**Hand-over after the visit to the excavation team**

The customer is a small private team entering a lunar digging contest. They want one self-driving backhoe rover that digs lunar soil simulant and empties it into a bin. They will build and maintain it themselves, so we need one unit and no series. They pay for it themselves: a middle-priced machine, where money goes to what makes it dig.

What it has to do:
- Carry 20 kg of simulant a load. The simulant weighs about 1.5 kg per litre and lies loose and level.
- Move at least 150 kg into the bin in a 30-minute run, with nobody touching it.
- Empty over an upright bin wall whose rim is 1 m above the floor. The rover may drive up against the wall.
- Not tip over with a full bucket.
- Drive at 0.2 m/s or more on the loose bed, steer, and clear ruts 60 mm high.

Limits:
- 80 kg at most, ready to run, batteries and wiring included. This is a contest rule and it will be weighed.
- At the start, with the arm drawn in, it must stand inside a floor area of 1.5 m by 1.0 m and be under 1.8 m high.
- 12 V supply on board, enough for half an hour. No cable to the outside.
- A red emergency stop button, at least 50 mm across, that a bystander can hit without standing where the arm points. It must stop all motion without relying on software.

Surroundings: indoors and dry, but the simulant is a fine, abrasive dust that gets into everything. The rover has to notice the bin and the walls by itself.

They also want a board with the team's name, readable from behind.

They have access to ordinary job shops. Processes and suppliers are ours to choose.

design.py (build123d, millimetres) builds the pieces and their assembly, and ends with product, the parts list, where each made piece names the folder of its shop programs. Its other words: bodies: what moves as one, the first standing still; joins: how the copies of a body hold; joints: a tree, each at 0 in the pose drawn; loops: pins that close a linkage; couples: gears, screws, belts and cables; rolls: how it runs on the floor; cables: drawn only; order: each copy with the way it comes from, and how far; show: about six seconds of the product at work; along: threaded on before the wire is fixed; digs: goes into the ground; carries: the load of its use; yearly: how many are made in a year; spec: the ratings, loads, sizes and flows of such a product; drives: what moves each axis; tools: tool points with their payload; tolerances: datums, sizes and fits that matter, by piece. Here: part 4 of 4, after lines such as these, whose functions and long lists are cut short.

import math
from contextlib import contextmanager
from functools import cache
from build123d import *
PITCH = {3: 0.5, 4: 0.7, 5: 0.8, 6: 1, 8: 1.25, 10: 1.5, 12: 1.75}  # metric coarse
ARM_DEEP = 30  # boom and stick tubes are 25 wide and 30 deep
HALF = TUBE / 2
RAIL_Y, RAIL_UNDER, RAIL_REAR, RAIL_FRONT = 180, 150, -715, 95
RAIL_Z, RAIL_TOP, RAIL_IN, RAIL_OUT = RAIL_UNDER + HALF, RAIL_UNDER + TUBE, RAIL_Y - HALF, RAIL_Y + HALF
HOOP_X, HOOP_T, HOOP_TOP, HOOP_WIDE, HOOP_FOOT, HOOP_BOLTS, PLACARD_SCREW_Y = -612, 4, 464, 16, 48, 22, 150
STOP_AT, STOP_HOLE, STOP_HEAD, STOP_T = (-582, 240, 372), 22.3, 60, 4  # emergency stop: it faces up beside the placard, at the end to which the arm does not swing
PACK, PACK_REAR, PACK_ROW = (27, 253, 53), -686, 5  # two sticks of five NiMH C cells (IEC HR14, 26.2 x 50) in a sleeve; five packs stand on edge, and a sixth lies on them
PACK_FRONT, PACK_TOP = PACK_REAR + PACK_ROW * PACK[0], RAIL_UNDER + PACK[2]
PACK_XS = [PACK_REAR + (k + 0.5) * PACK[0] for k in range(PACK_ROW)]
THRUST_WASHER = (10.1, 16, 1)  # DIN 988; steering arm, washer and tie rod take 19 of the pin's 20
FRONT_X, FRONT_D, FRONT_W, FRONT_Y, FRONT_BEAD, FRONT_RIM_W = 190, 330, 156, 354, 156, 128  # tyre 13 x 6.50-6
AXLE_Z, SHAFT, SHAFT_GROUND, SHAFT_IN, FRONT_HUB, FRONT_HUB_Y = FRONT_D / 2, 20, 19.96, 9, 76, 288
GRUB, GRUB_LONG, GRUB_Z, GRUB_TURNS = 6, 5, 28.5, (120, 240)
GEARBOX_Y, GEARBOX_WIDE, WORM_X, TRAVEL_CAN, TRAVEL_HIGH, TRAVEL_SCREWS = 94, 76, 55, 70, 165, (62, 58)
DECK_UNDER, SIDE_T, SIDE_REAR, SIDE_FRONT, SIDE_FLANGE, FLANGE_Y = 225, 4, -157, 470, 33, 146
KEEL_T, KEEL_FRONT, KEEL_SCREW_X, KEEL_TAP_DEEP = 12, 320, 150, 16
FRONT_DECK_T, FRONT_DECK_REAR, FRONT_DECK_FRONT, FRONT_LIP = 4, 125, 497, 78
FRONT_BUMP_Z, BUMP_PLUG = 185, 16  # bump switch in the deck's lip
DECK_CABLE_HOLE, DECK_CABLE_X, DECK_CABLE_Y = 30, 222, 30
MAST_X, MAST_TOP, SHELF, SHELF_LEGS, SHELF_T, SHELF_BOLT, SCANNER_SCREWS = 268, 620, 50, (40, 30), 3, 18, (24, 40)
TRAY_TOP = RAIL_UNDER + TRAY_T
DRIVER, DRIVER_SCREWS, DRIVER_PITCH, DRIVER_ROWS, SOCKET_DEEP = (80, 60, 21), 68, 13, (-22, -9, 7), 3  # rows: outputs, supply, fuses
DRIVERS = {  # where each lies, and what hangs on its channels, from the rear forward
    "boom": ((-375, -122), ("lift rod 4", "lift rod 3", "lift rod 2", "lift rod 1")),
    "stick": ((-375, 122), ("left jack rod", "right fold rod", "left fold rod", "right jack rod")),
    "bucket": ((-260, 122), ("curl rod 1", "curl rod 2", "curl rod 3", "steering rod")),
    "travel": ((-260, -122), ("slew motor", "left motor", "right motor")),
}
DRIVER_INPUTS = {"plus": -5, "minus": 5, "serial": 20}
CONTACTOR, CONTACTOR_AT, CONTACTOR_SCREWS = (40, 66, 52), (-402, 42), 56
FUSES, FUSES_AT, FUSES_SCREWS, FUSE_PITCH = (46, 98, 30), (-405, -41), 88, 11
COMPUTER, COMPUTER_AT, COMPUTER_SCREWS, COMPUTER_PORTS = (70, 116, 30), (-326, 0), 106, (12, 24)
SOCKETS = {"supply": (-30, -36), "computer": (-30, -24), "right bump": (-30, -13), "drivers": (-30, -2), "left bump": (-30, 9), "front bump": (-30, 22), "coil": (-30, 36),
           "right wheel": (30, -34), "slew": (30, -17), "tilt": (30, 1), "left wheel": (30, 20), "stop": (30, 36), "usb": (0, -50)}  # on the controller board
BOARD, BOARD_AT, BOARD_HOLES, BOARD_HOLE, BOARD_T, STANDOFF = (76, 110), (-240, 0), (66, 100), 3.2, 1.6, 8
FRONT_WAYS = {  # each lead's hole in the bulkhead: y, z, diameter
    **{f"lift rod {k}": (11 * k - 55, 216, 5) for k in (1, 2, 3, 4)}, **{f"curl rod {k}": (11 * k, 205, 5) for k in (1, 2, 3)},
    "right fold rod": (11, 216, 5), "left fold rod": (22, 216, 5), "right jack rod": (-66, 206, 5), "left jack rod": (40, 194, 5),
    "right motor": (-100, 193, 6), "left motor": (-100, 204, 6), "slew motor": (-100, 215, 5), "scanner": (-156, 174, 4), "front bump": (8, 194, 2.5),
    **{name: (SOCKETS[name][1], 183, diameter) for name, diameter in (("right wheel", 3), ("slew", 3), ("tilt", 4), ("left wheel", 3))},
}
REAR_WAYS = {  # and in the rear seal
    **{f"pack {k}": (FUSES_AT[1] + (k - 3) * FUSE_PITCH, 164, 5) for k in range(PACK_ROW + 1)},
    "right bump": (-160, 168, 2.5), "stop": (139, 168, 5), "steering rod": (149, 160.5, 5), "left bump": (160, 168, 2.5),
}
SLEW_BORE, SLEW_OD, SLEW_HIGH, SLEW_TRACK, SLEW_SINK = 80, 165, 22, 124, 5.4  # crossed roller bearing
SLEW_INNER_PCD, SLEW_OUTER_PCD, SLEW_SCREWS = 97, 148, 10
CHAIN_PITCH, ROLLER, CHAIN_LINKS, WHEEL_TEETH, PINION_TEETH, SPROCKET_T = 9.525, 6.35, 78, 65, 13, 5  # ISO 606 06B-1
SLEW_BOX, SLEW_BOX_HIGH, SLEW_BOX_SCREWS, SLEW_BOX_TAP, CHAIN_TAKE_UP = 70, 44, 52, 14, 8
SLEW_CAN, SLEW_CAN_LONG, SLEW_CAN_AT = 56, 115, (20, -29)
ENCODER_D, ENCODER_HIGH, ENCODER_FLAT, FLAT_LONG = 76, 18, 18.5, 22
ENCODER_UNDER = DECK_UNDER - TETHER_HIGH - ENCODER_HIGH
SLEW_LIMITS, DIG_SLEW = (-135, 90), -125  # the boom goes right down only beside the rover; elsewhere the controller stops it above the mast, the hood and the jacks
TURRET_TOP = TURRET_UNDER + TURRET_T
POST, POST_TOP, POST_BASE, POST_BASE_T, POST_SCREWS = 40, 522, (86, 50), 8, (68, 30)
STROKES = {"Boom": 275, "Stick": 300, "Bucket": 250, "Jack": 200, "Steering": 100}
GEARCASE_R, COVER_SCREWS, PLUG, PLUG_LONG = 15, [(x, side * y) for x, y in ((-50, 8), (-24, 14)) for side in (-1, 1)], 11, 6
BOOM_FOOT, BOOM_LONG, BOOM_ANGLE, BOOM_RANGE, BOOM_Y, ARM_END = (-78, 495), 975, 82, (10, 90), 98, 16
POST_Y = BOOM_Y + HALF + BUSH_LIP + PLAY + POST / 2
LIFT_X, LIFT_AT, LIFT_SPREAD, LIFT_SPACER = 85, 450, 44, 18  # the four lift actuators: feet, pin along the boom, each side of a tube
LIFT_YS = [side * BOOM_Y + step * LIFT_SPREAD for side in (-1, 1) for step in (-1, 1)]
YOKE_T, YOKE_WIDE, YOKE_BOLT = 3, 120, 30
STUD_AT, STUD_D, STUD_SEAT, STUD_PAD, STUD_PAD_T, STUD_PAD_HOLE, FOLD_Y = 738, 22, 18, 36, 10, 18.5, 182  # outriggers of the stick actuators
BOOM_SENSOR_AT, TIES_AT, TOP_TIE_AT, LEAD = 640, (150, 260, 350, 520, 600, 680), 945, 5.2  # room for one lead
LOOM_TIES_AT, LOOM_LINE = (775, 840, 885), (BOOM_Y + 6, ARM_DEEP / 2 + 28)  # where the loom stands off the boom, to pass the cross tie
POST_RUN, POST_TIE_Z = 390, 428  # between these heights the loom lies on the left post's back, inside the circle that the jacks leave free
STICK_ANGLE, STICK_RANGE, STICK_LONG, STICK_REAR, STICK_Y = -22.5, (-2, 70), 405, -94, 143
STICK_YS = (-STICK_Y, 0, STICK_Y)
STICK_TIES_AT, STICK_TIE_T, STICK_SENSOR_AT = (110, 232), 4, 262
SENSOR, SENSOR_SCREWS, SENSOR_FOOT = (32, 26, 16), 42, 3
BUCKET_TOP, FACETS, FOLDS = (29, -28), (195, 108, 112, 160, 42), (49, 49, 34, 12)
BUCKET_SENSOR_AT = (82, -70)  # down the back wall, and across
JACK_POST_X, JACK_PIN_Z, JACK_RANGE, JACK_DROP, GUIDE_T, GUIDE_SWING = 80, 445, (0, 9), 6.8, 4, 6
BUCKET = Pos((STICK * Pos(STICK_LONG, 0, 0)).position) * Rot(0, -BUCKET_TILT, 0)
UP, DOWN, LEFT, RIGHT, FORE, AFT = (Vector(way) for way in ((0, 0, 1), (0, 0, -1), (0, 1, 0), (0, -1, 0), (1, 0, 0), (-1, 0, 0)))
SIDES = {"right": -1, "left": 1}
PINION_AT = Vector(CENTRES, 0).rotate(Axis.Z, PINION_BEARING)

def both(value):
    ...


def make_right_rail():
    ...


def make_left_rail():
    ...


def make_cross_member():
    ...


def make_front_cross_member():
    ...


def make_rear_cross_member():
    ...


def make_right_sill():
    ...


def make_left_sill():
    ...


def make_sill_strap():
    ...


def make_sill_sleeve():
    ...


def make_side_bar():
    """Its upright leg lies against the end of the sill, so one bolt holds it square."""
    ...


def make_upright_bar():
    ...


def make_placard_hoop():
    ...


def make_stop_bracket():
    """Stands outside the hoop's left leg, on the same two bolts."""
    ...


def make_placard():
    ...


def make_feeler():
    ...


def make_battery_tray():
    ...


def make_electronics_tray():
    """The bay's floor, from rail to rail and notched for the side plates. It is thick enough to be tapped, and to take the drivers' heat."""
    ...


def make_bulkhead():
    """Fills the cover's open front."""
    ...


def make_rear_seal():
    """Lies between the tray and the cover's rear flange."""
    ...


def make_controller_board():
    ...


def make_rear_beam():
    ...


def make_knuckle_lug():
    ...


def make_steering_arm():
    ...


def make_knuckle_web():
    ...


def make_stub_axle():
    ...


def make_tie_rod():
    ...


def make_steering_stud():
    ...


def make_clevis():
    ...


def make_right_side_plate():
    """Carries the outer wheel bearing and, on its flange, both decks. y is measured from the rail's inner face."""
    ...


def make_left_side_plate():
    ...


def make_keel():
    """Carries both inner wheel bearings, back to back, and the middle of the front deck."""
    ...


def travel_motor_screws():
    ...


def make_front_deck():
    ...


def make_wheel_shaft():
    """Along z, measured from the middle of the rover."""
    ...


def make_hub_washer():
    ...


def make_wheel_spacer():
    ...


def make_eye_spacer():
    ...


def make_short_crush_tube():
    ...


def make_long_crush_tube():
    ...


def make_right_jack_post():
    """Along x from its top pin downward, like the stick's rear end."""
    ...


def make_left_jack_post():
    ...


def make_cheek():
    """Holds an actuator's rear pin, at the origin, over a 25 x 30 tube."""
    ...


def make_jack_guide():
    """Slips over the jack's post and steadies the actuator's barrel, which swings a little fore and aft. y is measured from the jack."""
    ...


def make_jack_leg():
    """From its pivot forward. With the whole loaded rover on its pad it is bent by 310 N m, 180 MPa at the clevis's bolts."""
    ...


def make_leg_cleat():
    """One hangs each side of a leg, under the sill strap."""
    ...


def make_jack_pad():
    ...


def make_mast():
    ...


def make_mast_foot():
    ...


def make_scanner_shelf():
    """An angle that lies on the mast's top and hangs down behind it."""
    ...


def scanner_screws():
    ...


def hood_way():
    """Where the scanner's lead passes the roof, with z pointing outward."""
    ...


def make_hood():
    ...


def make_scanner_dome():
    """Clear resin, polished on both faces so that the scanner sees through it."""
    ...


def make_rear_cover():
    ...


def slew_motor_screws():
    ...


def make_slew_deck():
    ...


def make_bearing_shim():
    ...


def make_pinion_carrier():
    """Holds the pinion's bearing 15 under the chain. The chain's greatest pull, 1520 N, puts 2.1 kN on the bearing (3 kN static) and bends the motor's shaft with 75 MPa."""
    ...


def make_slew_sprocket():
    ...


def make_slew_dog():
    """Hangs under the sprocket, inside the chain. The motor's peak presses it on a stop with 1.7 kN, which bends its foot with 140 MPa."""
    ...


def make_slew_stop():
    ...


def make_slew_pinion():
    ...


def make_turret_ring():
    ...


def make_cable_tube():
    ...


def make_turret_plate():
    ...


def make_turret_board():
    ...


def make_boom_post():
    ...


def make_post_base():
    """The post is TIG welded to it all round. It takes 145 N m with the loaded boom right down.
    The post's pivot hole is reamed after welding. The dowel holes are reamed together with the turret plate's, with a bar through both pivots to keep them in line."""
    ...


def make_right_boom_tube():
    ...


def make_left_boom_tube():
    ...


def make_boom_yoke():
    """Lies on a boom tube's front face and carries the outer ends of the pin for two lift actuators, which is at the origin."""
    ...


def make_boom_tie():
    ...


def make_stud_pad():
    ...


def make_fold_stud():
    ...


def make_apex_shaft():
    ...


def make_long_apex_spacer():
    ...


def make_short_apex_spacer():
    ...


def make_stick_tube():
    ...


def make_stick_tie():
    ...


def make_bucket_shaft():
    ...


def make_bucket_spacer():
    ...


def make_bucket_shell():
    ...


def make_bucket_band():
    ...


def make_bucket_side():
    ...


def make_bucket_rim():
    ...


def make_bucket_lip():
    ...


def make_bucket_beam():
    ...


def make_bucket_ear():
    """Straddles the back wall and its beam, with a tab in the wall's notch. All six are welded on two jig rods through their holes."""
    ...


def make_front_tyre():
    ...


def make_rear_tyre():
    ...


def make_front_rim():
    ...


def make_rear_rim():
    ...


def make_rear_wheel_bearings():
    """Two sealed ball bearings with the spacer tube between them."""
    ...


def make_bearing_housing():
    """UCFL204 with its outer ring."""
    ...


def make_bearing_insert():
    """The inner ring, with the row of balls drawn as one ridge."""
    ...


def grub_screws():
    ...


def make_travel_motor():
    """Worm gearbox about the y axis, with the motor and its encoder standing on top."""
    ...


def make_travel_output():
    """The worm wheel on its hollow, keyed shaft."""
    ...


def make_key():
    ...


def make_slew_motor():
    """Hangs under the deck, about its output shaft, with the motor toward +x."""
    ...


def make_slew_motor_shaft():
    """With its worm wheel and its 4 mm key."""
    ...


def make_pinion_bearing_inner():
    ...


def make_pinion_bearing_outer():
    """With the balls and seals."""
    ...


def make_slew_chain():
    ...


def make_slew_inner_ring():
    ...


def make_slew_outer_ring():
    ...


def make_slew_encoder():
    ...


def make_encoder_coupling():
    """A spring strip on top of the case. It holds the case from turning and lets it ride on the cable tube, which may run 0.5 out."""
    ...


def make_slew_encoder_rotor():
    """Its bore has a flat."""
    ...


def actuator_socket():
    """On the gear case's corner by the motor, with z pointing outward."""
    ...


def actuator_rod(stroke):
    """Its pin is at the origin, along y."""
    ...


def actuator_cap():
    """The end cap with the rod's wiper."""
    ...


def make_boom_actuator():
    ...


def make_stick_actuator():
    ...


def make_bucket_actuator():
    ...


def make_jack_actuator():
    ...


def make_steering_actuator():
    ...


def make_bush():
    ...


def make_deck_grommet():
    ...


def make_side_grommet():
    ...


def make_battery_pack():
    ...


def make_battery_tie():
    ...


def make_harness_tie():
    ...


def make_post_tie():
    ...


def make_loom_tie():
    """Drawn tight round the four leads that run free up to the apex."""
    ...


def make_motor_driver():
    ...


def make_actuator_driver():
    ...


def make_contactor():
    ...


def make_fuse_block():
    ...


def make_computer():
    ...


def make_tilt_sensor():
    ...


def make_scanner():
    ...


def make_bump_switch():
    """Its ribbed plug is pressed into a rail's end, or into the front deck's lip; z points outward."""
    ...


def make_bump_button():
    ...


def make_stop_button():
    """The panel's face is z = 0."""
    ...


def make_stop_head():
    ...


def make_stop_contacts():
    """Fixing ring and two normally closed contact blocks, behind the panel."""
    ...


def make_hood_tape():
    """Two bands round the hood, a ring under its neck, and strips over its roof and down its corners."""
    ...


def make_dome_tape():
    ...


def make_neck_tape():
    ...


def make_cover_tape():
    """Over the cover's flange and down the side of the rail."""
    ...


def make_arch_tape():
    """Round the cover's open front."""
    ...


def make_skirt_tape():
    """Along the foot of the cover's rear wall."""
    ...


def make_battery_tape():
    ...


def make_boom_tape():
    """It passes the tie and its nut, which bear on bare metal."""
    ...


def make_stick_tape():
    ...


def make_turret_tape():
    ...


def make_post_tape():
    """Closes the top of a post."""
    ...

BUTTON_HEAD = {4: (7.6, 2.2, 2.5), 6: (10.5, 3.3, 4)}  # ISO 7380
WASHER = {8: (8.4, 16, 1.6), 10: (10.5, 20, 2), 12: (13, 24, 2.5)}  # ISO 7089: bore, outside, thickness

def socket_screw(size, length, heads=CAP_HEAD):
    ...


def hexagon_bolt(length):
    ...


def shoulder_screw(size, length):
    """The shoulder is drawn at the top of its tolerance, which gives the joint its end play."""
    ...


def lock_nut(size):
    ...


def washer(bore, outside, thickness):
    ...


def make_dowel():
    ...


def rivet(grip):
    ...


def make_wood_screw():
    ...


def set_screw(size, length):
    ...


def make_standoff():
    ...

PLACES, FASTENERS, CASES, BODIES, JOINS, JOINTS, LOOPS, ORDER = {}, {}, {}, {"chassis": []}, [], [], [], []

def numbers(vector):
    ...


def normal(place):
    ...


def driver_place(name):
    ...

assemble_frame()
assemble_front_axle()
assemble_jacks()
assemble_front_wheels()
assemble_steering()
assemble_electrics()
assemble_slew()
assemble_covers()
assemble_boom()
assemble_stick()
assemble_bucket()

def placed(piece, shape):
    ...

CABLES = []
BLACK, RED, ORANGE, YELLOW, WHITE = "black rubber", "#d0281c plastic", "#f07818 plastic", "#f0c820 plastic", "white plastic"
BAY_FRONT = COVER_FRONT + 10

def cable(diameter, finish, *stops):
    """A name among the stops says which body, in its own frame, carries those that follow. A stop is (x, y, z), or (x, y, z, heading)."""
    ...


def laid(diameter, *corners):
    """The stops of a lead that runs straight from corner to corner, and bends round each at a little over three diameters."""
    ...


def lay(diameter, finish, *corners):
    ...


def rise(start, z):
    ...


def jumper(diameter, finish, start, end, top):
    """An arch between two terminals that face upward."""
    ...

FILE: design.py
def terminal(driver, name):
    return tuple((driver_place(driver) * Pos(DRIVER_INPUTS[name], DRIVER_ROWS[1], DRIVER[2] - SOCKET_DEEP)).position)


def channel(load):
    """The driver's socket that feeds a motor or an actuator."""
    for name, ((x, _), loads) in DRIVERS.items():
        if load in loads:
            row = (driver_place(name) * Pos(0, DRIVER_ROWS[0], DRIVER[2] - SOCKET_DEEP)).position
            return x + (loads.index(load) - (len(loads) - 1) / 2) * DRIVER_PITCH, row.Y, row.Z


def socket(name):
    return BOARD_AT[0] + SOCKETS[name][0], BOARD_AT[1] + SOCKETS[name][1], TRAY_TOP + STANDOFF + BOARD_T


def port(number):
    return COMPUTER_AT[0] + COMPUTER_PORTS[0], number * COMPUTER_PORTS[1], TRAY_TOP + COMPUTER[2] + 3


def forward(name, jog=0):
    """The corners of a lead from its socket up into its lane, and forward through the bulkhead."""
    y, z, _ = FRONT_WAYS[name]
    start = socket(name) if name in SOCKETS else channel(name)
    across = [(start[0] + jog, y, z)] if abs(y - start[1]) > 1 else []
    return *rise(start, z), *across, (BAY_FRONT, y, z)


def rearward(name, *xs):
    """Corners in a lead's lane through the rear seal."""
    return [(x, *REAR_WAYS[name][:2]) for x in xs]


def plug(name, out=0):
    """The end of a lead in an actuator's socket, after a straight length."""
    inward = -normal(actuator_socket())
    floor = actuator_socket().position - inward * (PLUG_LONG - SOCKET_DEEP)
    return name + " case", *[(*(floor - inward * back), inward) for back in sorted({out, 0}, reverse=True)]


def outside(name, out):
    """A point on the axis of an actuator's socket, as it stands."""
    return (CASES[name] * actuator_socket() * Pos(0, 0, PLUG_LONG + out)).position


def wire_supply():
    (x, y), top, end = FUSES_AT, TRAY_TOP + FUSES[2] - 12, -PACK[1] / 2
    studs = [(CONTACTOR_AT[0], CONTACTOR_AT[1] + dy, TRAY_TOP + CONTACTOR[2]) for dy in both(13)]
    starts = [(pack, RAIL_UNDER + 14 + 7 * k) for k, pack in enumerate(PACK_XS)] + [(PACK_FRONT - 14, PACK_TOP + PACK[0] / 2)]
    for k, (pack, z) in enumerate(starts):  # each unplugs at its pack for charging
        lane, name = end - 18 - 3 * (k % 2), f"pack {PACK_ROW - k}"
        lay(5, BLACK if k % 2 else RED, (pack, end, z), (pack, lane, z), (-528, lane, 196 + 5 * k), (-500, REAR_WAYS[name][0] - 20, 200), *rearward(name, -468, x - FUSES[0] / 2))
    jumper(8, RED, (x - 16, y + 22, top), studs[0], 231)
    jumper(3, RED, (x + 16, y - 33, top), socket("supply"), 195)
    for name in DRIVERS:
        size = 6 if name == "travel" else 5
        jumper(size, RED, studs[1], terminal(name, "plus"), 206 + 3 * size)
        jumper(size, BLACK, (x + 16, y + 33, top), terminal(name, "minus"), 199)
        jumper(2.5, WHITE, socket("drivers"), terminal(name, "serial"), 191)
    jumper(3, RED, socket("computer"), port(-1), 200)
    jumper(3, BLACK, socket("usb"), port(0), 210)
    jumper(3, BLACK, socket("coil"), (CONTACTOR_AT[0] + 14, CONTACTOR_AT[1], TRAY_TOP + CONTACTOR[2] - 12), 210)


def wire_rear():
    for name, side in SIDES.items():
        y, z, _ = REAR_WAYS[f"{name} bump"]
        lay(2.5, BLACK, *rise((RAIL_REAR - 6, side * RAIL_Y, RAIL_TOP + 0.5), 186), (-690, side * 168, 186), (-495, side * 168, 186), *rearward(f"{name} bump", -470, -432),
            (-432, side * 87, z), (-292, side * 87, z), (-278, side * 58, 188), *rise(socket(f"{name} bump"), 188)[::-1])
    x, y, z = STOP_AT
    lay(5, YELLOW, (x, y, z - 47), (x, y, z - 70), (x - 16, RAIL_OUT + 12, z - 110), (HOOP_X, RAIL_OUT + 12, 215), (-560, RAIL_OUT + 12, 200), (-505, 165, 200), *rearward("stop", -476, -424),
        (-424, 86, 173), (-320, 86, 173), (-285, 62, 189), *rise(socket("stop"), 189)[::-1])
    (lane, low, _), start, bend = REAR_WAYS["steering rod"], channel("steering rod"), outside("steering rod", 8)
    cable(5, BLACK, *laid(5, *rise(start, 194), (start[0], 66, 194), (start[0], 66, low), (-300, 80, low), (-425, 80, low), *rearward("steering rod", -425, -478), (-478, lane, 218),
                          (bend.X, bend.Y, 218), (bend.X, bend.Y, bend.Z + 8)), *plug("steering rod"))

def wire_front():
    for name, side in SIDES.items():
        power, signal, level = (DECK_CABLE_X - 2, side * 32), (DECK_CABLE_X + 5, side * 25), FRONT_WAYS[f"{name} motor"][1]
        cross = [(45, -100, level), (55, power[1], level)] if side > 0 else [(70, -100, level), (125, power[1], 204)]
        lay(6, BLACK, *forward(f"{name} motor"), *cross, *rise((*power, 204), 335), (233, side * 61, 335))
        lay(3, WHITE, *forward(f"{name} wheel"), (-130, side * 42, 183), (-95, side * 42, 183), (-50, side * 58, 183), (50, side * 58, 183), (115, signal[1], 198), *rise((*signal, 198), 378),
            (237.5, side * 73.3, 378))
        jack = f"{name} jack rod"
        under = [(-95, 40, 194), (-40, 66, 194), (22, 66, 194)] if side > 0 else [(-130, -66, 206), (-70, -66, 182), (22, -120, 182)]
        lead = laid(5, *forward(jack, 60 if side > 0 else 0), *under, (22, side * 150, 194), (22, side * 228, 194), (70, side * 240, 215))
        cable(5, ORANGE, *lead)
        bend = outside(jack, 16)
        cable(5, BLACK, lead[-1], (bend.X, side * 256, 300), (bend.X, bend.Y, bend.Z - 20, UP), *plug(jack))
    can = PINION_AT + (SLEW_BOX / 2 + SLEW_CAN_LONG, SLEW_CAN_AT[0], DECK_UNDER + SLEW_CAN_AT[1])
    lay(5, BLACK, *forward("slew motor"), (44, -100, 215), (44, 60, 215), (44, can.Y, can.Z), can)
    case = Vector(ENCODER_D / 2, 0, ENCODER_UNDER + ENCODER_HIGH / 2).rotate(Axis.Z, -135)
    lay(3, WHITE, *forward("slew"), (-60, -60, case.Z), case)
    lay(2.5, BLACK, *forward("front bump", 40), (-120, 34, 200), (-95, 34, 200), (-45, 54, 200), (40, 54, 198), (110, 11, 203), (KEEL_FRONT + 10, 11, 203), (400, 0, FRONT_BUMP_Z),
        (FRONT_DECK_FRONT - BUMP_PLUG, 0, FRONT_BUMP_Z))
    (y, z, _), roof = FRONT_WAYS["scanner"], hood_way()
    lead = laid(4, *rise(port(1), 211), (-285, -70, 211), (-240, -140, 188), (-212, y, z), (-178, y, z), (-165, -174, 188), (60, -174, 188), (150, -175, 225), (180, -160, 245), (197, -80, 275),
                (202, -78, 331), (205, -78, 391), (207, -80, 432))
    cable(4, BLACK, *lead)  # it climbs the hood outside
    over, under = [(roof * Pos(0, 0, out)).position for out in (17, -20)]
    cable(4, RED, *laid(4, lead[-1][:3], (210, -98, 476), over, under, (236, -8, 490), (229, 0, 600), (226, 0, 645), (MAST_X - SHELF / 2, 0, 645)))


def through_slew(name, x, y):
    """From the bulkhead to a hanging loop under the slew deck, and up the cable tube, in which the leads twist."""
    lane, z, diameter = FRONT_WAYS[name]
    low = 150 - x
    return *laid(diameter, *forward(name), (-150, lane, z), (-75, y + lane / 3, low), (-50, y + lane / 4, low)), "turret", (x, y, ENCODER_UNDER - 10, UP), (x, y, TURRET_TOP + 8, UP)


def on_back(x, column, layer, lift=0):
    """A lead's place in the bundle on the back of the left boom tube."""
    return x, BOOM_Y + column * LEAD, ARM_DEEP / 2 + (layer + 0.5) * LEAD + lift, FORE


def up_the_boom(name, column, layer, last):
    """One of six leads in two layers: over the turret, up the left post's back under its tie, in a bow past the boom's pivot, and along the boom's back under the ties."""
    on_post = [Vector(BOOM_FOOT[0] - POST / 2 - LEAD, POST_Y, z) for z in (POST_RUN, POST_TIE_Z)]
    line = [Vector(point) for point in ((-5, 0, 280), (-5, 0, 300), (-20, 6, 328), (-52, 24, 316), (-84, 66, 306), (-110, 110, 334), *on_post, (-103, 164, 472),
                                        (-82, 178, 506), (-92, 166, 545))]
    across, stops = LEFT, []
    for before, point, after in list(zip(line, line[1:], line[2:]))[1:]:
        heading = ((point - before).normalized() + (after - point).normalized()).normalized()
        across = (across - heading * across.dot(heading)).normalized()
        if point in on_post:
            heading, across = UP, LEFT
        stops.append((*(point + (across * column + heading.cross(across) * (layer - 0.5)) * LEAD), heading))
    ties = [on_back(x, column, layer) for x in TIES_AT if x <= last]
    ties.insert(3, on_back(LIFT_AT + YOKE_BOLT, column, layer, 7))
    foot = (75, BOOM_Y + 30 + column * LEAD, ARM_DEEP / 2 + 8 + layer * LEAD)
    return *through_slew(name, -5 - (layer - 0.5) * LEAD, column * LEAD), *stops, "boom", foot, *ties


def up_to_the_apex(column, layer):
    """Four leads go on in a loom of their own, over the cross tie to the last tie."""
    y, z = LOOM_LINE
    return *[(x, y + (column + 0.5) * LEAD, z + (layer - 0.5) * LEAD, FORE) for x in LOOM_TIES_AT], on_back(TOP_TIE_AT, column, layer)


def wire_arm():
    """The coloured leads are spliced, under a tie, to the black leads of the actuators' plugs."""
    back, last, face = ARM_DEEP / 2, TIES_AT[-1], -STICK_Y - HALF
    for k, y in enumerate(LIFT_YS):  # each stands in a loop, which pays out as the case swings forward
        name, start = f"lift rod {k + 1}", (k - 1.5) * 6
        side = math.copysign(1, y - 30)
        if side < 0:
            loop = [(-4, 2 * start, 345), (-24 - 4 * k, y / 2 - 18, 392, RIGHT), (-20, y - 38, 366, Vector(0.2, -0.4 * k - 0.1, -1))]
        elif k == 2:
            loop = [(7, 8, 350, Vector(-0.1, 0.2, 1)), (-15, 22, 396, Vector(-1, 0, 0.1)), (-36, 14, 370, Vector(0.1, -0.4, -1))]
        else:
            loop = [(2, 22, 350), (-18, 62, 392, LEFT), (-26, y - 48, 366, Vector(0, 0.3, -1))]
        cable(5, BLACK, *through_slew(name, 7, start), *loop, *plug(name))
    cable(4, YELLOW, *up_the_boom("tilt", 1, 1, 600), (619, BOOM_Y + 12, back + 13, Vector(0.9, 0.5, 0)), (BOOM_SENSOR_AT - 4, BOOM_Y + HALF + 9, SENSOR[1] / 2, DOWN))
    cable(5, ORANGE, *up_the_boom("left fold rod", 1, 0, last))
    cable(5, BLACK, "boom", on_back(last, 1, 0), (708, BOOM_Y + 30, back + 14), (720, FOLD_Y + 10, back + 20), (742, FOLD_Y + 82, 18, Vector(0.7, 0.4, -0.5)), *plug("left fold rod"))
    cable(5, YELLOW, *up_the_boom("right fold rod", -1, 1, last))
    cable(5, BLACK, "boom", on_back(last, -1, 1), (704, BOOM_Y - 28, back + 14, RIGHT), (696, 0, back + 10), (688, -BOOM_Y, back + 8), (680, -FOLD_Y - 10, 0), (690, -FOLD_Y - 72, -24, Vector(0.8, -0.5, -0.3)),
          *plug("right fold rod"))
    for k, (y, finish, seat) in enumerate(zip(STICK_YS, (RED, ORANGE, RED), ((-1, 0), (0, 0), (0, 1))), 1):
        name = f"curl rod {k}"
        cable(5, finish, *up_the_boom(name, *seat, last), *up_to_the_apex(*seat))
        if y > 0:  # the tails of the stick sweep the boom's back on both sides of this lane, never in it
            way = [(-34, BOOM_Y - 14, 52, Vector(-0.1, -0.5, 1)), (-52, y - 72, 104, UP), (-58, y - 50, 131, LEFT)]
        else:  # across the stick, between its tubes and the barrels
            x = 52 - 7 * k
            way = [(x - 34, BOOM_Y - 12 + 5 * k, 36, Vector(1, -0.4, 0)), (x, 45, back + 6, RIGHT), (x, y / 3 - 25, back + 6, RIGHT)]
            if y == 0:
                way += [(5, -72, 62), (-40, -74, 116), (-58, y - 50, 131, LEFT)]
            else:
                way += [(30, -100, 60), (5, -108, 118), (-26, y + 10, 144, Vector(-1, -1, 0)), (-53, y - 22, 128, Vector(-0.2, -0.5, -0.8))]
        cable(5, BLACK, "boom", on_back(TOP_TIE_AT, *seat), on_back(BOOM_LONG + 5, *seat, 3), "stick", *way, *plug(name))
    cable(3, RED, "boom", (BOOM_SENSOR_AT + 10, BOOM_Y + HALF + 9, SENSOR[1] / 2, UP), (662, BOOM_Y + 14, back + 11), on_back(last, 1, 1), *up_to_the_apex(-1, 1),
          "stick", (-30, 48, -4, Vector(0.2, -1, -0.5)), (-22, 0, -back - 5, RIGHT), (-30, -52, -6), (-28, -BOOM_Y, 18), (-4, -STICK_Y, back + 6, Vector(0.6, -1, 0)), (34, face - 5, 10), (90, face - 3, -9),
          (180, face - 3, -9), (222, face - 6, 18), (242, face - 9, 28, FORE), (STICK_SENSOR_AT - 6, face - 9, SENSOR[1] / 2, DOWN))
    wall, y, level = BUCKET_TOP[0], BUCKET_SENSOR_AT[1], BUCKET_TOP[1] - BUCKET_SENSOR_AT[0]
    cable(3, BLACK, "stick", (STICK_SENSOR_AT + 6, face - 9, SENSOR[1] / 2, UP), (288, face - 6, 27), (312, face + 14, 20), (335, face + 45, 21), (STICK_LONG - 12, y - 30, 16, Vector(1, 0, 0.4)),
          "bucket", (wall + 14, y - 34, -40), (wall + 9, y - 32, level + 18, DOWN), (wall + 9, y - SENSOR[1] / 2, level, LEFT))


wire_supply()
wire_rear()
wire_front()
wire_arm()


if __name__ == "__main__":
    assembly = Compound(children=[
        *placed("Right rail", make_right_rail()),  # Right rail
        *placed("Short crush tube", make_short_crush_tube()),  # Short crush tube
        *placed("Cross member", make_cross_member()),  # Cross member
        *placed("Front cross member", make_front_cross_member()),  # Front cross member
        *placed("Left rail", make_left_rail()),  # Left rail
        *placed("Battery tray", make_battery_tray()),  # Battery tray
        *placed("Rear cross member", make_rear_cross_member()),  # Rear cross member
        *placed("Rear beam", make_rear_beam()),  # Rear beam
        *placed("Bush", make_bush()),  # Bush
        *placed("Sill strap", make_sill_strap()),  # Sill strap
        *placed("Leg cleat", make_leg_cleat()),  # Leg cleat
        *placed("Right sill", make_right_sill()),  # Right sill
        *placed("Left sill", make_left_sill()),  # Left sill
        *placed("Sill sleeve", make_sill_sleeve()),  # Sill sleeve
        *placed("Side bar", make_side_bar()),  # Side bar
        *placed("Right side plate", make_right_side_plate()),  # Right side plate
        *placed("Side grommet", make_side_grommet()),  # Side grommet
        *placed("Upright bar", make_upright_bar()),  # Upright bar
        *placed("Left side plate", make_left_side_plate()),  # Left side plate
        *placed("Placard hoop", make_placard_hoop()),  # Placard hoop
        *placed("Stop bracket", make_stop_bracket()),  # Stop bracket
        *placed("Feeler", make_feeler()),  # Feeler
        *placed("Bump switch", make_bump_switch()),  # Bump switch
        *placed("Right bump button", make_bump_button()),  # Right bump button
        *placed("Left bump button", make_bump_button()),  # Left bump button
        *placed("Front bump button", make_bump_button()),  # Front bump button
        *placed("Keel", make_keel()),  # Keel
        *placed("Bearing housing", make_bearing_housing()),  # Bearing housing
        *placed("Bearing insert", make_bearing_insert()),  # Bearing insert
        *placed("Front deck", make_front_deck()),  # Front deck
        *placed("Deck grommet", make_deck_grommet()),  # Deck grommet
        *placed("Stop button", make_stop_button()),  # Stop button
        *placed("Stop head", make_stop_head()),  # Stop head
        *placed("Stop contacts", make_stop_contacts()),  # Stop contacts
        *placed("Travel motor", make_travel_motor()),  # Travel motor
        *placed("Travel output", make_travel_output()),  # Travel output
        *placed("Wheel shaft", make_wheel_shaft()),  # Wheel shaft
        *placed("Key", make_key()),  # Key
        *placed("Right jack post", make_right_jack_post()),  # Right jack post
        *placed("Long crush tube", make_long_crush_tube()),  # Long crush tube
        *placed("Jack guide", make_jack_guide()),  # Jack guide
        *placed("Jack leg", make_jack_leg()),  # Jack leg
        *placed("Jack actuator", make_jack_actuator()),  # Jack actuator
        *placed("Jack actuator cap", actuator_cap()),  # Jack actuator cap
        *placed("Jack actuator rod", actuator_rod(STROKES["Jack"])),  # Jack actuator rod
        *placed("Cheek", make_cheek()),  # Cheek
        *placed("Jack pad", make_jack_pad()),  # Jack pad
        *placed("Left jack post", make_left_jack_post()),  # Left jack post
        *placed("Wheel spacer", make_wheel_spacer()),  # Wheel spacer
        *placed("Front rim", make_front_rim()),  # Front rim
        *placed("Front tyre", make_front_tyre()),  # Front tyre
        *placed("Hub washer", make_hub_washer()),  # Hub washer
        *placed("Knuckle web", make_knuckle_web()),  # Knuckle web
        *placed("Stub axle", make_stub_axle()),  # Stub axle
        *placed("Steering arm", make_steering_arm()),  # Steering arm
        *placed("Knuckle lug", make_knuckle_lug()),  # Knuckle lug
        *placed("Thrust washer", washer(*THRUST_WASHER)),  # Thrust washer
        *placed("Rear rim", make_rear_rim()),  # Rear rim
        *placed("Rear tyre", make_rear_tyre()),  # Rear tyre
        *placed("Rear wheel bearings", make_rear_wheel_bearings()),  # Rear wheel bearings
        *placed("Tie rod", make_tie_rod()),  # Tie rod
        *placed("Steering stud", make_steering_stud()),  # Steering stud
        *placed("Clevis", make_clevis()),  # Clevis
        *placed("Steering actuator", make_steering_actuator()),  # Steering actuator
        *placed("Steering actuator cap", actuator_cap()),  # Steering actuator cap
        *placed("Steering actuator rod", actuator_rod(STROKES["Steering"])),  # Steering actuator rod
        *placed("Electronics tray", make_electronics_tray()),  # Electronics tray
        *placed("Motor driver", make_motor_driver()),  # Motor driver
        *placed("Actuator driver", make_actuator_driver()),  # Actuator driver
        *placed("Contactor", make_contactor()),  # Contactor
        *placed("Fuse block", make_fuse_block()),  # Fuse block
        *placed("Computer", make_computer()),  # Computer
        *placed("Standoff", make_standoff()),  # Standoff
        *placed("Controller board", make_controller_board()),  # Controller board
        *placed("Rear seal", make_rear_seal()),  # Rear seal
        *placed("Bulkhead", make_bulkhead()),  # Bulkhead
        *placed("Battery pack", make_battery_pack()),  # Battery pack
        *placed("Battery tie", make_battery_tie()),  # Battery tie
        *placed("Battery tape", make_battery_tape()),  # Battery tape
        *placed("Slew deck", make_slew_deck()),  # Slew deck
        *placed("Slew stop", make_slew_stop()),  # Slew stop
        *placed("Slew motor", make_slew_motor()),  # Slew motor
        *placed("Slew motor shaft", make_slew_motor_shaft()),  # Slew motor shaft
        *placed("Pinion carrier", make_pinion_carrier()),  # Pinion carrier
        *placed("Pinion bearing outer", make_pinion_bearing_outer()),  # Pinion bearing outer
        *placed("Pinion bearing inner", make_pinion_bearing_inner()),  # Pinion bearing inner
        *placed("Slew pinion", make_slew_pinion()),  # Slew pinion
        *placed("Bearing shim", make_bearing_shim()),  # Bearing shim
        *placed("Slew encoder", make_slew_encoder()),  # Slew encoder
        *placed("Encoder coupling", make_encoder_coupling()),  # Encoder coupling
        *placed("Slew encoder rotor", make_slew_encoder_rotor()),  # Slew encoder rotor
        *placed("Turret plate", make_turret_plate()),  # Turret plate
        *placed("Turret board", make_turret_board()),  # Turret board
        *placed("Turret ring", make_turret_ring()),  # Turret ring
        *placed("Slew sprocket", make_slew_sprocket()),  # Slew sprocket
        *placed("Slew dog", make_slew_dog()),  # Slew dog
        *placed("Slew outer ring", make_slew_outer_ring()),  # Slew outer ring
        *placed("Slew inner ring", make_slew_inner_ring()),  # Slew inner ring
        *placed("Cable tube", make_cable_tube()),  # Cable tube
        *placed("Slew chain", make_slew_chain()),  # Slew chain
        *placed("Turret tape", make_turret_tape()),  # Turret tape
        *placed("Post base", make_post_base()),  # Post base
        *placed("Boom post", make_boom_post()),  # Boom post
        *placed("Post tape", make_post_tape()),  # Post tape
        *placed("Boom actuator", make_boom_actuator()),  # Boom actuator
        *placed("Boom actuator cap", actuator_cap()),  # Boom actuator cap
        *placed("Boom actuator rod", actuator_rod(STROKES["Boom"])),  # Boom actuator rod
        *placed("Mast foot", make_mast_foot()),  # Mast foot
        *placed("Mast", make_mast()),  # Mast
        *placed("Scanner shelf", make_scanner_shelf()),  # Scanner shelf
        *placed("Scanner", make_scanner()),  # Scanner
        *placed("Hood", make_hood()),  # Hood
        *placed("Hood tape", make_hood_tape()),  # Hood tape
        *placed("Scanner dome", make_scanner_dome()),  # Scanner dome
        *placed("Neck tape", make_neck_tape()),  # Neck tape
        *placed("Dome tape", make_dome_tape()),  # Dome tape
        *placed("Rear cover", make_rear_cover()),  # Rear cover
        *placed("Cover tape", make_cover_tape()),  # Cover tape
        *placed("Arch tape", make_arch_tape()),  # Arch tape
        *placed("Skirt tape", make_skirt_tape()),  # Skirt tape
        *placed("Placard", make_placard()),  # Placard
        *placed("Right boom tube", make_right_boom_tube()),  # Right boom tube
        *placed("Boom tape", make_boom_tape()),  # Boom tape
        *placed("Boom yoke", make_boom_yoke()),  # Boom yoke
        *placed("Stud pad", make_stud_pad()),  # Stud pad
        *placed("Fold stud", make_fold_stud()),  # Fold stud
        *placed("Left boom tube", make_left_boom_tube()),  # Left boom tube
        *placed("Tilt sensor", make_tilt_sensor()),  # Tilt sensor
        *placed("Boom tie", make_boom_tie()),  # Boom tie
        *placed("Eye spacer", make_eye_spacer()),  # Eye spacer
        *placed("Stick tie", make_stick_tie()),  # Stick tie
        *placed("Stick tube", make_stick_tube()),  # Stick tube
        *placed("Stick tape", make_stick_tape()),  # Stick tape
        *placed("Long apex spacer", make_long_apex_spacer()),  # Long apex spacer
        *placed("Short apex spacer", make_short_apex_spacer()),  # Short apex spacer
        *placed("Apex shaft", make_apex_shaft()),  # Apex shaft
        *placed("Bucket shell", make_bucket_shell()),  # Bucket shell
        *placed("Bucket beam", make_bucket_beam()),  # Bucket beam
        *placed("Bucket side", make_bucket_side()),  # Bucket side
        *placed("Bucket rim", make_bucket_rim()),  # Bucket rim
        *placed("Bucket ear", make_bucket_ear()),  # Bucket ear
        *placed("Bucket band", make_bucket_band()),  # Bucket band
        *placed("Bucket lip", make_bucket_lip()),  # Bucket lip
        *placed("Bucket shaft", make_bucket_shaft()),  # Bucket shaft
        *placed("Bucket spacer", make_bucket_spacer()),  # Bucket spacer
        *placed("Stick actuator", make_stick_actuator()),  # Stick actuator
        *placed("Stick actuator cap", actuator_cap()),  # Stick actuator cap
        *placed("Stick actuator rod", actuator_rod(STROKES["Stick"])),  # Stick actuator rod
        *placed("Bucket actuator", make_bucket_actuator()),  # Bucket actuator
        *placed("Bucket actuator cap", actuator_cap()),  # Bucket actuator cap
        *placed("Bucket actuator rod", actuator_rod(STROKES["Bucket"])),  # Bucket actuator rod
        *placed("Post tie", make_post_tie()),  # Post tie
        *placed("Harness tie", make_harness_tie()),  # Harness tie
        *placed("Loom tie", make_loom_tie()),  # Loom tie
        *placed("Bolt M10x30", hexagon_bolt(30)),  # Bolt M10x30
        *placed("Bolt M10x50", hexagon_bolt(50)),  # Bolt M10x50
        *placed("Button screw M4x6", socket_screw(4, 6, BUTTON_HEAD)),  # Button screw M4x6
        *placed("Button screw M4x12", socket_screw(4, 12, BUTTON_HEAD)),  # Button screw M4x12
        *placed("Button screw M6x12", socket_screw(6, 12, BUTTON_HEAD)),  # Button screw M6x12
        *placed("Button screw M6x35", socket_screw(6, 35, BUTTON_HEAD)),  # Button screw M6x35
        *placed("Button screw M6x40", socket_screw(6, 40, BUTTON_HEAD)),  # Button screw M6x40
        *placed("Button screw M6x45", socket_screw(6, 45, BUTTON_HEAD)),  # Button screw M6x45
        *placed("Dowel 8x16", make_dowel()),  # Dowel 8x16
        *placed("Nut M4", lock_nut(4)),  # Nut M4
        *placed("Nut M6", lock_nut(6)),  # Nut M6
        *placed("Nut M8", lock_nut(8)),  # Nut M8
        *placed("Nut M10", lock_nut(10)),  # Nut M10
        *placed("Nut M12", lock_nut(12)),  # Nut M12
        *placed("Pin 10x20", shoulder_screw(10, 20)),  # Pin 10x20
        *placed("Pin 10x30", shoulder_screw(10, 30)),  # Pin 10x30
        *placed("Pin 10x35", shoulder_screw(10, 35)),  # Pin 10x35
        *placed("Pin 10x45", shoulder_screw(10, 45)),  # Pin 10x45
        *placed("Pin 10x120", shoulder_screw(10, 120)),  # Pin 10x120
        *placed("Pin 12x40", shoulder_screw(12, 40)),  # Pin 12x40
        *placed("Pin 12x70", shoulder_screw(12, 70)),  # Pin 12x70
        *placed("Rivet 4x4", rivet(4)),  # Rivet 4x4
        *placed("Rivet 4x5", rivet(5)),  # Rivet 4x5
        *placed("Screw M3x6", socket_screw(3, 6)),  # Screw M3x6
        *placed("Screw M3x8", socket_screw(3, 8)),  # Screw M3x8
        *placed("Screw M4x12", socket_screw(4, 12)),  # Screw M4x12
        *placed("Screw M4x35", socket_screw(4, 35)),  # Screw M4x35
        *placed("Screw M5x10", socket_screw(5, 10)),  # Screw M5x10
        *placed("Screw M5x25", socket_screw(5, 25)),  # Screw M5x25
        *placed("Screw M5x50", socket_screw(5, 50)),  # Screw M5x50
        *placed("Screw M6x12", socket_screw(6, 12)),  # Screw M6x12
        *placed("Screw M6x16", socket_screw(6, 16)),  # Screw M6x16
        *placed("Screw M6x20", socket_screw(6, 20)),  # Screw M6x20
        *placed("Screw M6x35", socket_screw(6, 35)),  # Screw M6x35
        *placed("Screw M6x40", socket_screw(6, 40)),  # Screw M6x40
        *placed("Screw M6x45", socket_screw(6, 45)),  # Screw M6x45
        *placed("Screw M6x60", socket_screw(6, 60)),  # Screw M6x60
        *placed("Screw M6x65", socket_screw(6, 65)),  # Screw M6x65
        *placed("Screw M8x20", socket_screw(8, 20)),  # Screw M8x20
        *placed("Set screw M5x8", set_screw(5, 8)),  # Set screw M5x8
        *placed("Set screw M6x5", set_screw(6, 5)),  # Set screw M6x5
        *placed("Set screw M6x20", set_screw(6, 20)),  # Set screw M6x20
        *placed("Washer M8", washer(*WASHER[8])),  # Washer M8
        *placed("Washer M10", washer(*WASHER[10])),  # Washer M10
        *placed("Washer M12", washer(*WASHER[12])),  # Washer M12
        *placed("Wood screw", make_wood_screw()),  # Wood screw
    ])

ALUMINIUM, SHEET, STEEL, SHAFT_STEEL = "aluminium 6061-T6", "aluminium 5052-H32", "mild steel S235", "steel C45"
BLUE, MILKY, SMOKED = "#1878dc plastic", "#c4c6c8 plastic", "#a2a4a6 plastic"
MADE = {  # material and finish: pieces
    (ALUMINIUM, "aluminium"): [
        "Right rail", "Left rail", "Cross member", "Front cross member", "Rear cross member", "Rear beam", "Right sill", "Left sill", "Sill strap", "Sill sleeve", "Side bar", "Battery tray",
        "Right jack post", "Left jack post", "Short crush tube", "Long crush tube",
        "Jack guide", "Jack leg", "Leg cleat", "Jack pad", "Cheek", "Keel", "Wheel spacer", "Eye spacer", "Tie rod", "Mast", "Mast foot", "Scanner shelf", "Bearing shim", "Turret ring",
        "Cable tube", "Turret plate", "Boom post", "Post base", "Right boom tube", "Left boom tube", "Boom tie", "Stud pad", "Long apex spacer", "Short apex spacer", "Stick tube", "Stick tie",
        "Bucket spacer", "Bucket beam", "Bucket ear", "Bucket lip", "Slew stop"],
    (SHEET, "aluminium"): [
        "Right side plate", "Left side plate", "Upright bar", "Placard hoop", "Stop bracket", "Feeler", "Front deck", "Electronics tray", "Clevis", "Boom yoke",
        "Bucket shell", "Bucket side", "Bucket rim", "Bucket band"],
    (ALUMINIUM, "black paint"): ["Slew deck", "Pinion carrier"],
    (SHEET, "white paint"): ["Placard"],
    (STEEL, "steel"): ["Knuckle web", "Knuckle lug", "Steering arm", "Stub axle", "Hub washer"],
    (SHAFT_STEEL, "steel"): ["Wheel shaft", "Fold stud", "Steering stud", "Apex shaft", "Bucket shaft", "Slew pinion"],
    ("aluminium 7075-T6", "aluminium"): ["Slew sprocket", "Slew dog"],
    ("plywood", "pine"): ["Turret board"],
    ("foam", "black rubber"): ["Bulkhead", "Rear seal"],
    ("PETG", MILKY): ["Rear cover"],
    ("PETG", SMOKED): ["Hood"],
    ("resin", SMOKED): ["Scanner dome"],
    ("FR4", "green plastic"): ["Controller board"],
}


def tapped(size, depth, *mouths, way=DOWN):
    return [{"male": False, "d": size, "pitch": PITCH[size], "from": numbers(mouth), "to": numbers(Vector(mouth) + way * depth)} for mouth in mouths]


def unit(name, *parts):
    """The parts of something bought: piece, material, finish, grams and, if screws go into it, its threads."""
    return {piece: {"bought": name, "material": material, "finish": finish, "grams": grams, **({"threads": threads[0]} if threads else {})} for piece, material, finish, grams, *threads in parts}


def linear_actuator(kind):
    stroke = STROKES[kind]
    lock = f"self-locking with a holding load of {JACK_HOLD} N" if kind == "Jack" else "self-locking"
    return unit(f"electric linear actuator 12 V, {THRUST} N, {STALL} N peak, {ROD_SPEED} mm/s, 6 A, stroke {stroke}, {lock}, with adjustable end switches, feedback potentiometer and five-pin socket",
                (f"{kind} actuator", "aluminium and zinc", "aluminium", round(640 + 0.9 * stroke)), (f"{kind} actuator cap", "PA6", "black plastic", 6),
                (f"{kind} actuator rod", "aluminium 6061-T6", "aluminium", round(60 + 0.4 * stroke)))


def drive(joint, fixed, moving, rated, peak, speed):
    return {"joint": joint, "by": [fixed, moving], "rated": rated, "peak": peak, "speed": speed}


THRUST, STALL, ROD_SPEED = 1000, 1500, 18
JACK_HOLD = 3000  # the whole loaded rover on one pad asks 2090
BOUGHT = {
    **unit("knobby pneumatic tyre 13 x 6.50-6 on a two-part steel rim with keyed hub, bore 20, 200 kg", ("Front rim", STEEL, "white paint", 1500), ("Front tyre", "rubber", "black rubber", 2400)),
    **unit("knobby pneumatic tyre 4.10/3.50-4 on a two-part steel rim with sealed ball bearings (2RS), bore 16, 135 kg", ("Rear rim", STEEL, "white paint", 780), ("Rear tyre", "rubber", "black rubber", 1040),
           ("Rear wheel bearings", "bearing steel", "steel", 125)),
    **unit("two-bolt flange ball bearing, size 204, sealed, bore 20, 12.8 kN", ("Bearing housing", "cast iron", "grey paint", 388),
           ("Bearing insert", "bearing steel", "steel", 72, [tapped(GRUB, GRUB_LONG, spot.position, way=-normal(spot))[0] for spot in grub_screws()])),
    **unit("worm gear motor 12 V 150 W, 45 N m at 14 rpm, self-locking, hollow shaft 20, with encoder",
           ("Travel motor", "aluminium and steel", "grey paint", 3000, tapped(6, 14, *[(x - FRONT_X, y - GEARBOX_Y, DECK_UNDER - AXLE_Z) for x, y in travel_motor_screws() if y > 0])),
           ("Travel output", "bronze and steel", "steel", 500)),
    **unit("worm gear motor 12 V 40 W, 16 N m at 12 rpm, self-locking, keyed shaft 12",
           ("Slew motor", "aluminium and steel", "aluminium", 1250, tapped(6, SLEW_BOX_TAP, *[Vector(spot) - PINION_AT for spot in slew_motor_screws()])), ("Slew motor shaft", "steel", "steel", 130)),
    **unit("bolted crossed roller bearing 80 x 165 x 22, sealed both sides, static 50.9 kN", ("Slew outer ring", "bearing steel", "ground steel", 1479),
           ("Slew inner ring", "bearing steel", "ground steel", 1121, tapped(5, SLEW_HIGH, *[spot.position for spot in PolarLocations(SLEW_INNER_PCD / 2, SLEW_SCREWS)], way=UP))),
    **unit("sealed hollow-shaft absolute encoder 5 V, bore 40 with a flat, with stator coupling", ("Slew encoder", "aluminium", "black plastic", 110),
           ("Slew encoder rotor", "aluminium", "aluminium", 40), ("Encoder coupling", "stainless spring steel 301", "steel", 8)),
    **{f"Pinion bearing {ring}": {"bought": "BEARING 6805", "finish": "ground steel"} for ring in ("outer", "inner")},
    **unit("shim ring 10 x 16 x 1, steel, DIN 988", ("Thrust washer", "steel", "steel", 1)),
    **unit(f"roller chain 06B-1, simplex, {CHAIN_LINKS} pitches with a connecting link", ("Slew chain", "steel", "dark grey steel", 305)),
    **{piece: entry for kind in STROKES for piece, entry in linear_actuator(kind).items()},
    **unit("flanged composite bush 12 x 14 x 9, flange 20", ("Bush", "steel with PTFE lining", "steel", 4)),
    **unit("parallel key DIN6885 A 6 x 6 x 40, steel C45", ("Key", SHAFT_STEEL, "steel", 11)),
    **unit("brass board pillar M3 x 8, male and female",
           ("Standoff", "brass C360", "brass", 2, [*tapped(3, 6, (0, 0, STANDOFF)), {**tapped(3, 6, (0, 0, 0))[0], "male": True}])),
    **unit("NiMH battery pack 12 V 5 Ah, 25 A, ten C cells, with thermal cut-out and keyed plug", ("Battery pack", "steel and PVC", "#1650c8 plastic", 930)),
    **unit("three-channel H-bridge motor driver 6 to 30 V, 25 A and 50 A peak a channel, with channel fuses, current limit and read-back, two-way serial line",
           ("Motor driver", "aluminium", "black paint", 150)),
    **unit("four-channel synchronising actuator driver 12 V, 10 A and 15 A peak a channel, with channel fuses, potentiometer inputs, current limit and read-back, two-way serial line",
           ("Actuator driver", "aluminium", "black paint", 140)),
    **unit("main contactor 12 V coil 6 W, 100 A", ("Contactor", "PA6", "black plastic", 220)),
    **unit("blade fuse block with six 15 A fuses, one 3 A fuse and a negative bus", ("Fuse block", "PA6", "black plastic", 120)),
    **unit("single-board computer 12 V 10 W with radio, gyro and inclinometer, in its case", ("Computer", "aluminium", "dark grey paint", 220)),
    **unit("scanning laser range sensor 5 V 2.5 W, 240 degrees, USB", ("Scanner", "PC", "black plastic", 160, tapped(3, 8, *scanner_screws(), way=UP))),
    **unit("tilt sensor 5 V, 360 degrees, sealed", ("Tilt sensor", "ABS", "white plastic", 25)),
    **unit("sealed bump switch 5 V on a tube plug 25 x 25 x 3", ("Bump switch", "PA6", "black plastic", 14), ("Right bump button", "PA6", BLUE, 8),
           ("Left bump button", "PA6", "white plastic", 8), ("Front bump button", "PA6", "black plastic", 8)),
    **unit("emergency stop button 22 mm, 60 mm head, twist release, 2 NC",
           ("Stop button", "PA6", "black plastic", 14, [{"male": True, "d": 22, "pitch": 1.5, "from": [0, 0, -14], "to": [0, 0, -0.5]}]), ("Stop head", "PA6", "red plastic", 24),
           ("Stop contacts", "PA6", "grey plastic", 32, [{"male": False, "d": 22, "pitch": 1.5, "from": [0, 0, -STOP_T], "to": [0, 0, -15]}])),
    **unit("rubber grommet for a 30 hole in 4 mm plate", ("Deck grommet", "rubber", "black rubber", 3)),
    **unit("oval rubber grommet for an 80 x 24 slot in 4 mm plate", ("Side grommet", "rubber", "black rubber", 6)),
    **unit("nylon cable tie, 530 long, 7.6 wide", ("Battery tie", "PA6", "white plastic", 7)),
    **unit("nylon cable tie, 250 long, 4.8 wide", ("Post tie", "PA6", "white plastic", 1.9)),
    **unit("nylon cable tie, 200 long, 4.8 wide", ("Harness tie", "PA6", "white plastic", 1.5)),
    **unit("nylon cable tie, 100 long, 2.5 wide", ("Loom tie", "PA6", "white plastic", 0.3)),
    **{piece: {"bought": f"adhesive masking tape, {piece.lower()}", "material": "card", "finish": BLUE, "grams": grams, "flexible": True}
       for piece, grams in (("Hood tape", 20), ("Neck tape", 1), ("Dome tape", 1), ("Cover tape", 1), ("Arch tape", 2), ("Skirt tape", 1), ("Battery tape", 0.2),
                            ("Turret tape", 1), ("Post tape", 1), ("Boom tape", 1), ("Stick tape", 1))},
}

product = {
    "name": "Backhoe rover for lunar soil simulant",
    "yearly": 1,
    "pieces": {**{piece: {"folder": piece.lower().replace(" ", "_"), "material": material, "finish": finish} for (material, finish), pieces in MADE.items() for piece in pieces},
               **BOUGHT, **FASTENERS},
    "bodies": BODIES,
    "joins": JOINS,
    "joints": JOINTS,
    "loops": LOOPS,
    "couples": [{"follows": "pinion", "drive": "slew", "between": ["Slew pinion-1", "Slew sprocket-1"], "belt": "Slew chain-1"}],
    "rolls": {"along": [1, 0, 0], "wheels": [[f"{name} {end} wheel", f"{end.title()} tyre-{k}"] for end in ("front", "rear") for k, name in enumerate(SIDES, 1)]},

    # Four actuators lift the boom, on a lever of 132 as drawn; it is 113 at the top and grows to 244 as the load goes out. Two fold the stick and three curl the bucket,
    # and these are rated at their shortest levers, 88 and 38. With the payload, the worst poses ask 490, 900 and 450 N of each.
    # Each actuator has its own channel, fuse and potentiometer. Its driver keeps those of one joint in step, and stops them all if one lags 1 mm or reaches 9 A.
    # The first actuator of a joint is named for them all
    "drives": [
        *[drive(f"{name} front wheel", f"Travel motor-{k}", f"Travel output-{k}", 45, 90, 84) for k, name in enumerate(SIDES, 1)],
        drive("steer", "Steering actuator-1", "Steering actuator rod-1", 60, 90, 14),
        drive("slew", "Slew motor-1", "Slew motor shaft-1", 76, 150, 14),
        drive("boom", "Boom actuator-1", "Boom actuator rod-1", 530, 790, 5),
        drive("stick", "Stick actuator-1", "Stick actuator rod-1", 175, 260, 6),
        drive("bucket", "Bucket actuator-1", "Bucket actuator rod-1", 114, 170, 13),
        *[drive(f"{name} jack", f"Jack actuator-{k}", f"Jack actuator rod-{k}", 275, 410, 3.7) for k, name in enumerate(SIDES, 1)],
    ],
    # Load chart, as for any excavator: the payload is at most 75% of the tipping load (ISO 10567) out to these distances from the slew axis.
    #   Legs down: 1300 ahead, 1000 at the digging slew, 850 square to the side. Legs up: 550 at any slew.
    # The bucket fills as it is drawn in along the ground, and leaves it at 850, where the rover would tip at 41 kg. One stroke cuts 13.6 l, 20 kg, which lies low in the 33 l shell.
    # The controller weighs the load by the lift actuators' current and knows the reach from their potentiometers. Outside the chart, or if the chassis tilts, it only draws in, lowers and empties:
    # a load higher than the boom's foot is first drawn in, and lowered only within the chart; one below the foot is set straight down.
    # From leaving the ground until emptied, every bucket counts as full at least.
    # Each jack stops when its current shows that the pad has met the ground, so the tyres stay down.
    "tools": [{"on": "Bucket shell-1", "at": numbers((BUCKET * Pos(-120, 0, -190)).position), "payload_kg": 20}],
    "digs": BODIES["bucket"],  # the edge cuts 64 under the floor, and the shell follows inside its path
    # Supply: six NiMH packs, 12 V and 5 Ah each, charged together so that they share the load, feed the fuse block through a 15 A fuse each: 90 A.
    #   Both wheels at their peak take 80 A, and the arm's nine actuators at theirs 81 A. The rover drives or digs, not both: the drivers report each channel's current,
    #   and the controller holds the sum under 85 A by their current limits.
    # Drive rail, 12 V: fuse block, main lead (16 mm2), contactor (100 A), four drivers on red leads (4 mm2; 6 mm2 to the motor driver), and back on black ones to the block's negative bus.
    #   Motor driver, right front, 25 A and 50 A peak a channel: both wheels (20 A, 40 A peak) and the slew motor (6 A), each on a flat twin lead.
    #   Actuator drivers, 10 A and 15 A peak a channel, for 6 A and 9 A peak an actuator; each five-core lead carries the motor and the potentiometer.
    #   Right rear: the four boom actuators. Left rear: the two stick actuators and both jacks. Left front: the three bucket actuators and the steering.
    #   All gearing locks itself, so there are no brakes. The drivers take their orders, and answer, on a serial line to the controller board.
    # Logic rail, 12 V, 3 A fuse: one contact of the stop button, the controller board, and through it the computer (0.9 A) and the contactor's coil (0.5 A).
    #   The button's other contact lies in series with that coil. It cuts drives and logic without the help of software, and is the main switch too.
    # Sensor rail, 5 V, 0.1 A, from the board's regulator: two wheel encoders, slew encoder, three bump switches, and the three tilt sensors,
    #   which are chained on the yellow loom. The scanner (0.5 A) hangs on the computer's USB.
    "cables": CABLES,
    "order": ORDER,
    "show": [
        {"move": {"roll": 300, "steer": 15}, "seconds": 0.7},
        {"move": {"steer": 0, "right jack": JACK_DROP, "left jack": JACK_DROP, "slew": DIG_SLEW, "stick": 44, "bucket": 113}, "seconds": 1},
        {"move": {"boom": -71.5}, "seconds": 0.9},
        {"move": {"stick": 5}, "seconds": 0.9},
        {"move": {"bucket": 85}, "seconds": 0.4},
        {"move": {"boom": 0, "stick": 0, "bucket": 0}, "seconds": 1.1},
        {"move": {"slew": 0}, "seconds": 0.7},
        {"move": {"boom": -20, "stick": 50, "bucket": -5}, "seconds": 0.6},
        {"move": {"bucket": 95}, "seconds": 0.7},
    ],
    "tolerances": {"together": [["Turret plate", "Turret ring"], ["Turret plate", "Post base"]]},  # screwed together, reamed through for their dowels, and marked as a set
    "carries": [{"on": ["Bucket shell-1"], "newtons": 200}],
    "spec": {"grams": 78000, "volts": 12, "run_hours": 0.5},  # the mass is an estimate, without the harness; the contest allowed 80 kg with it
}
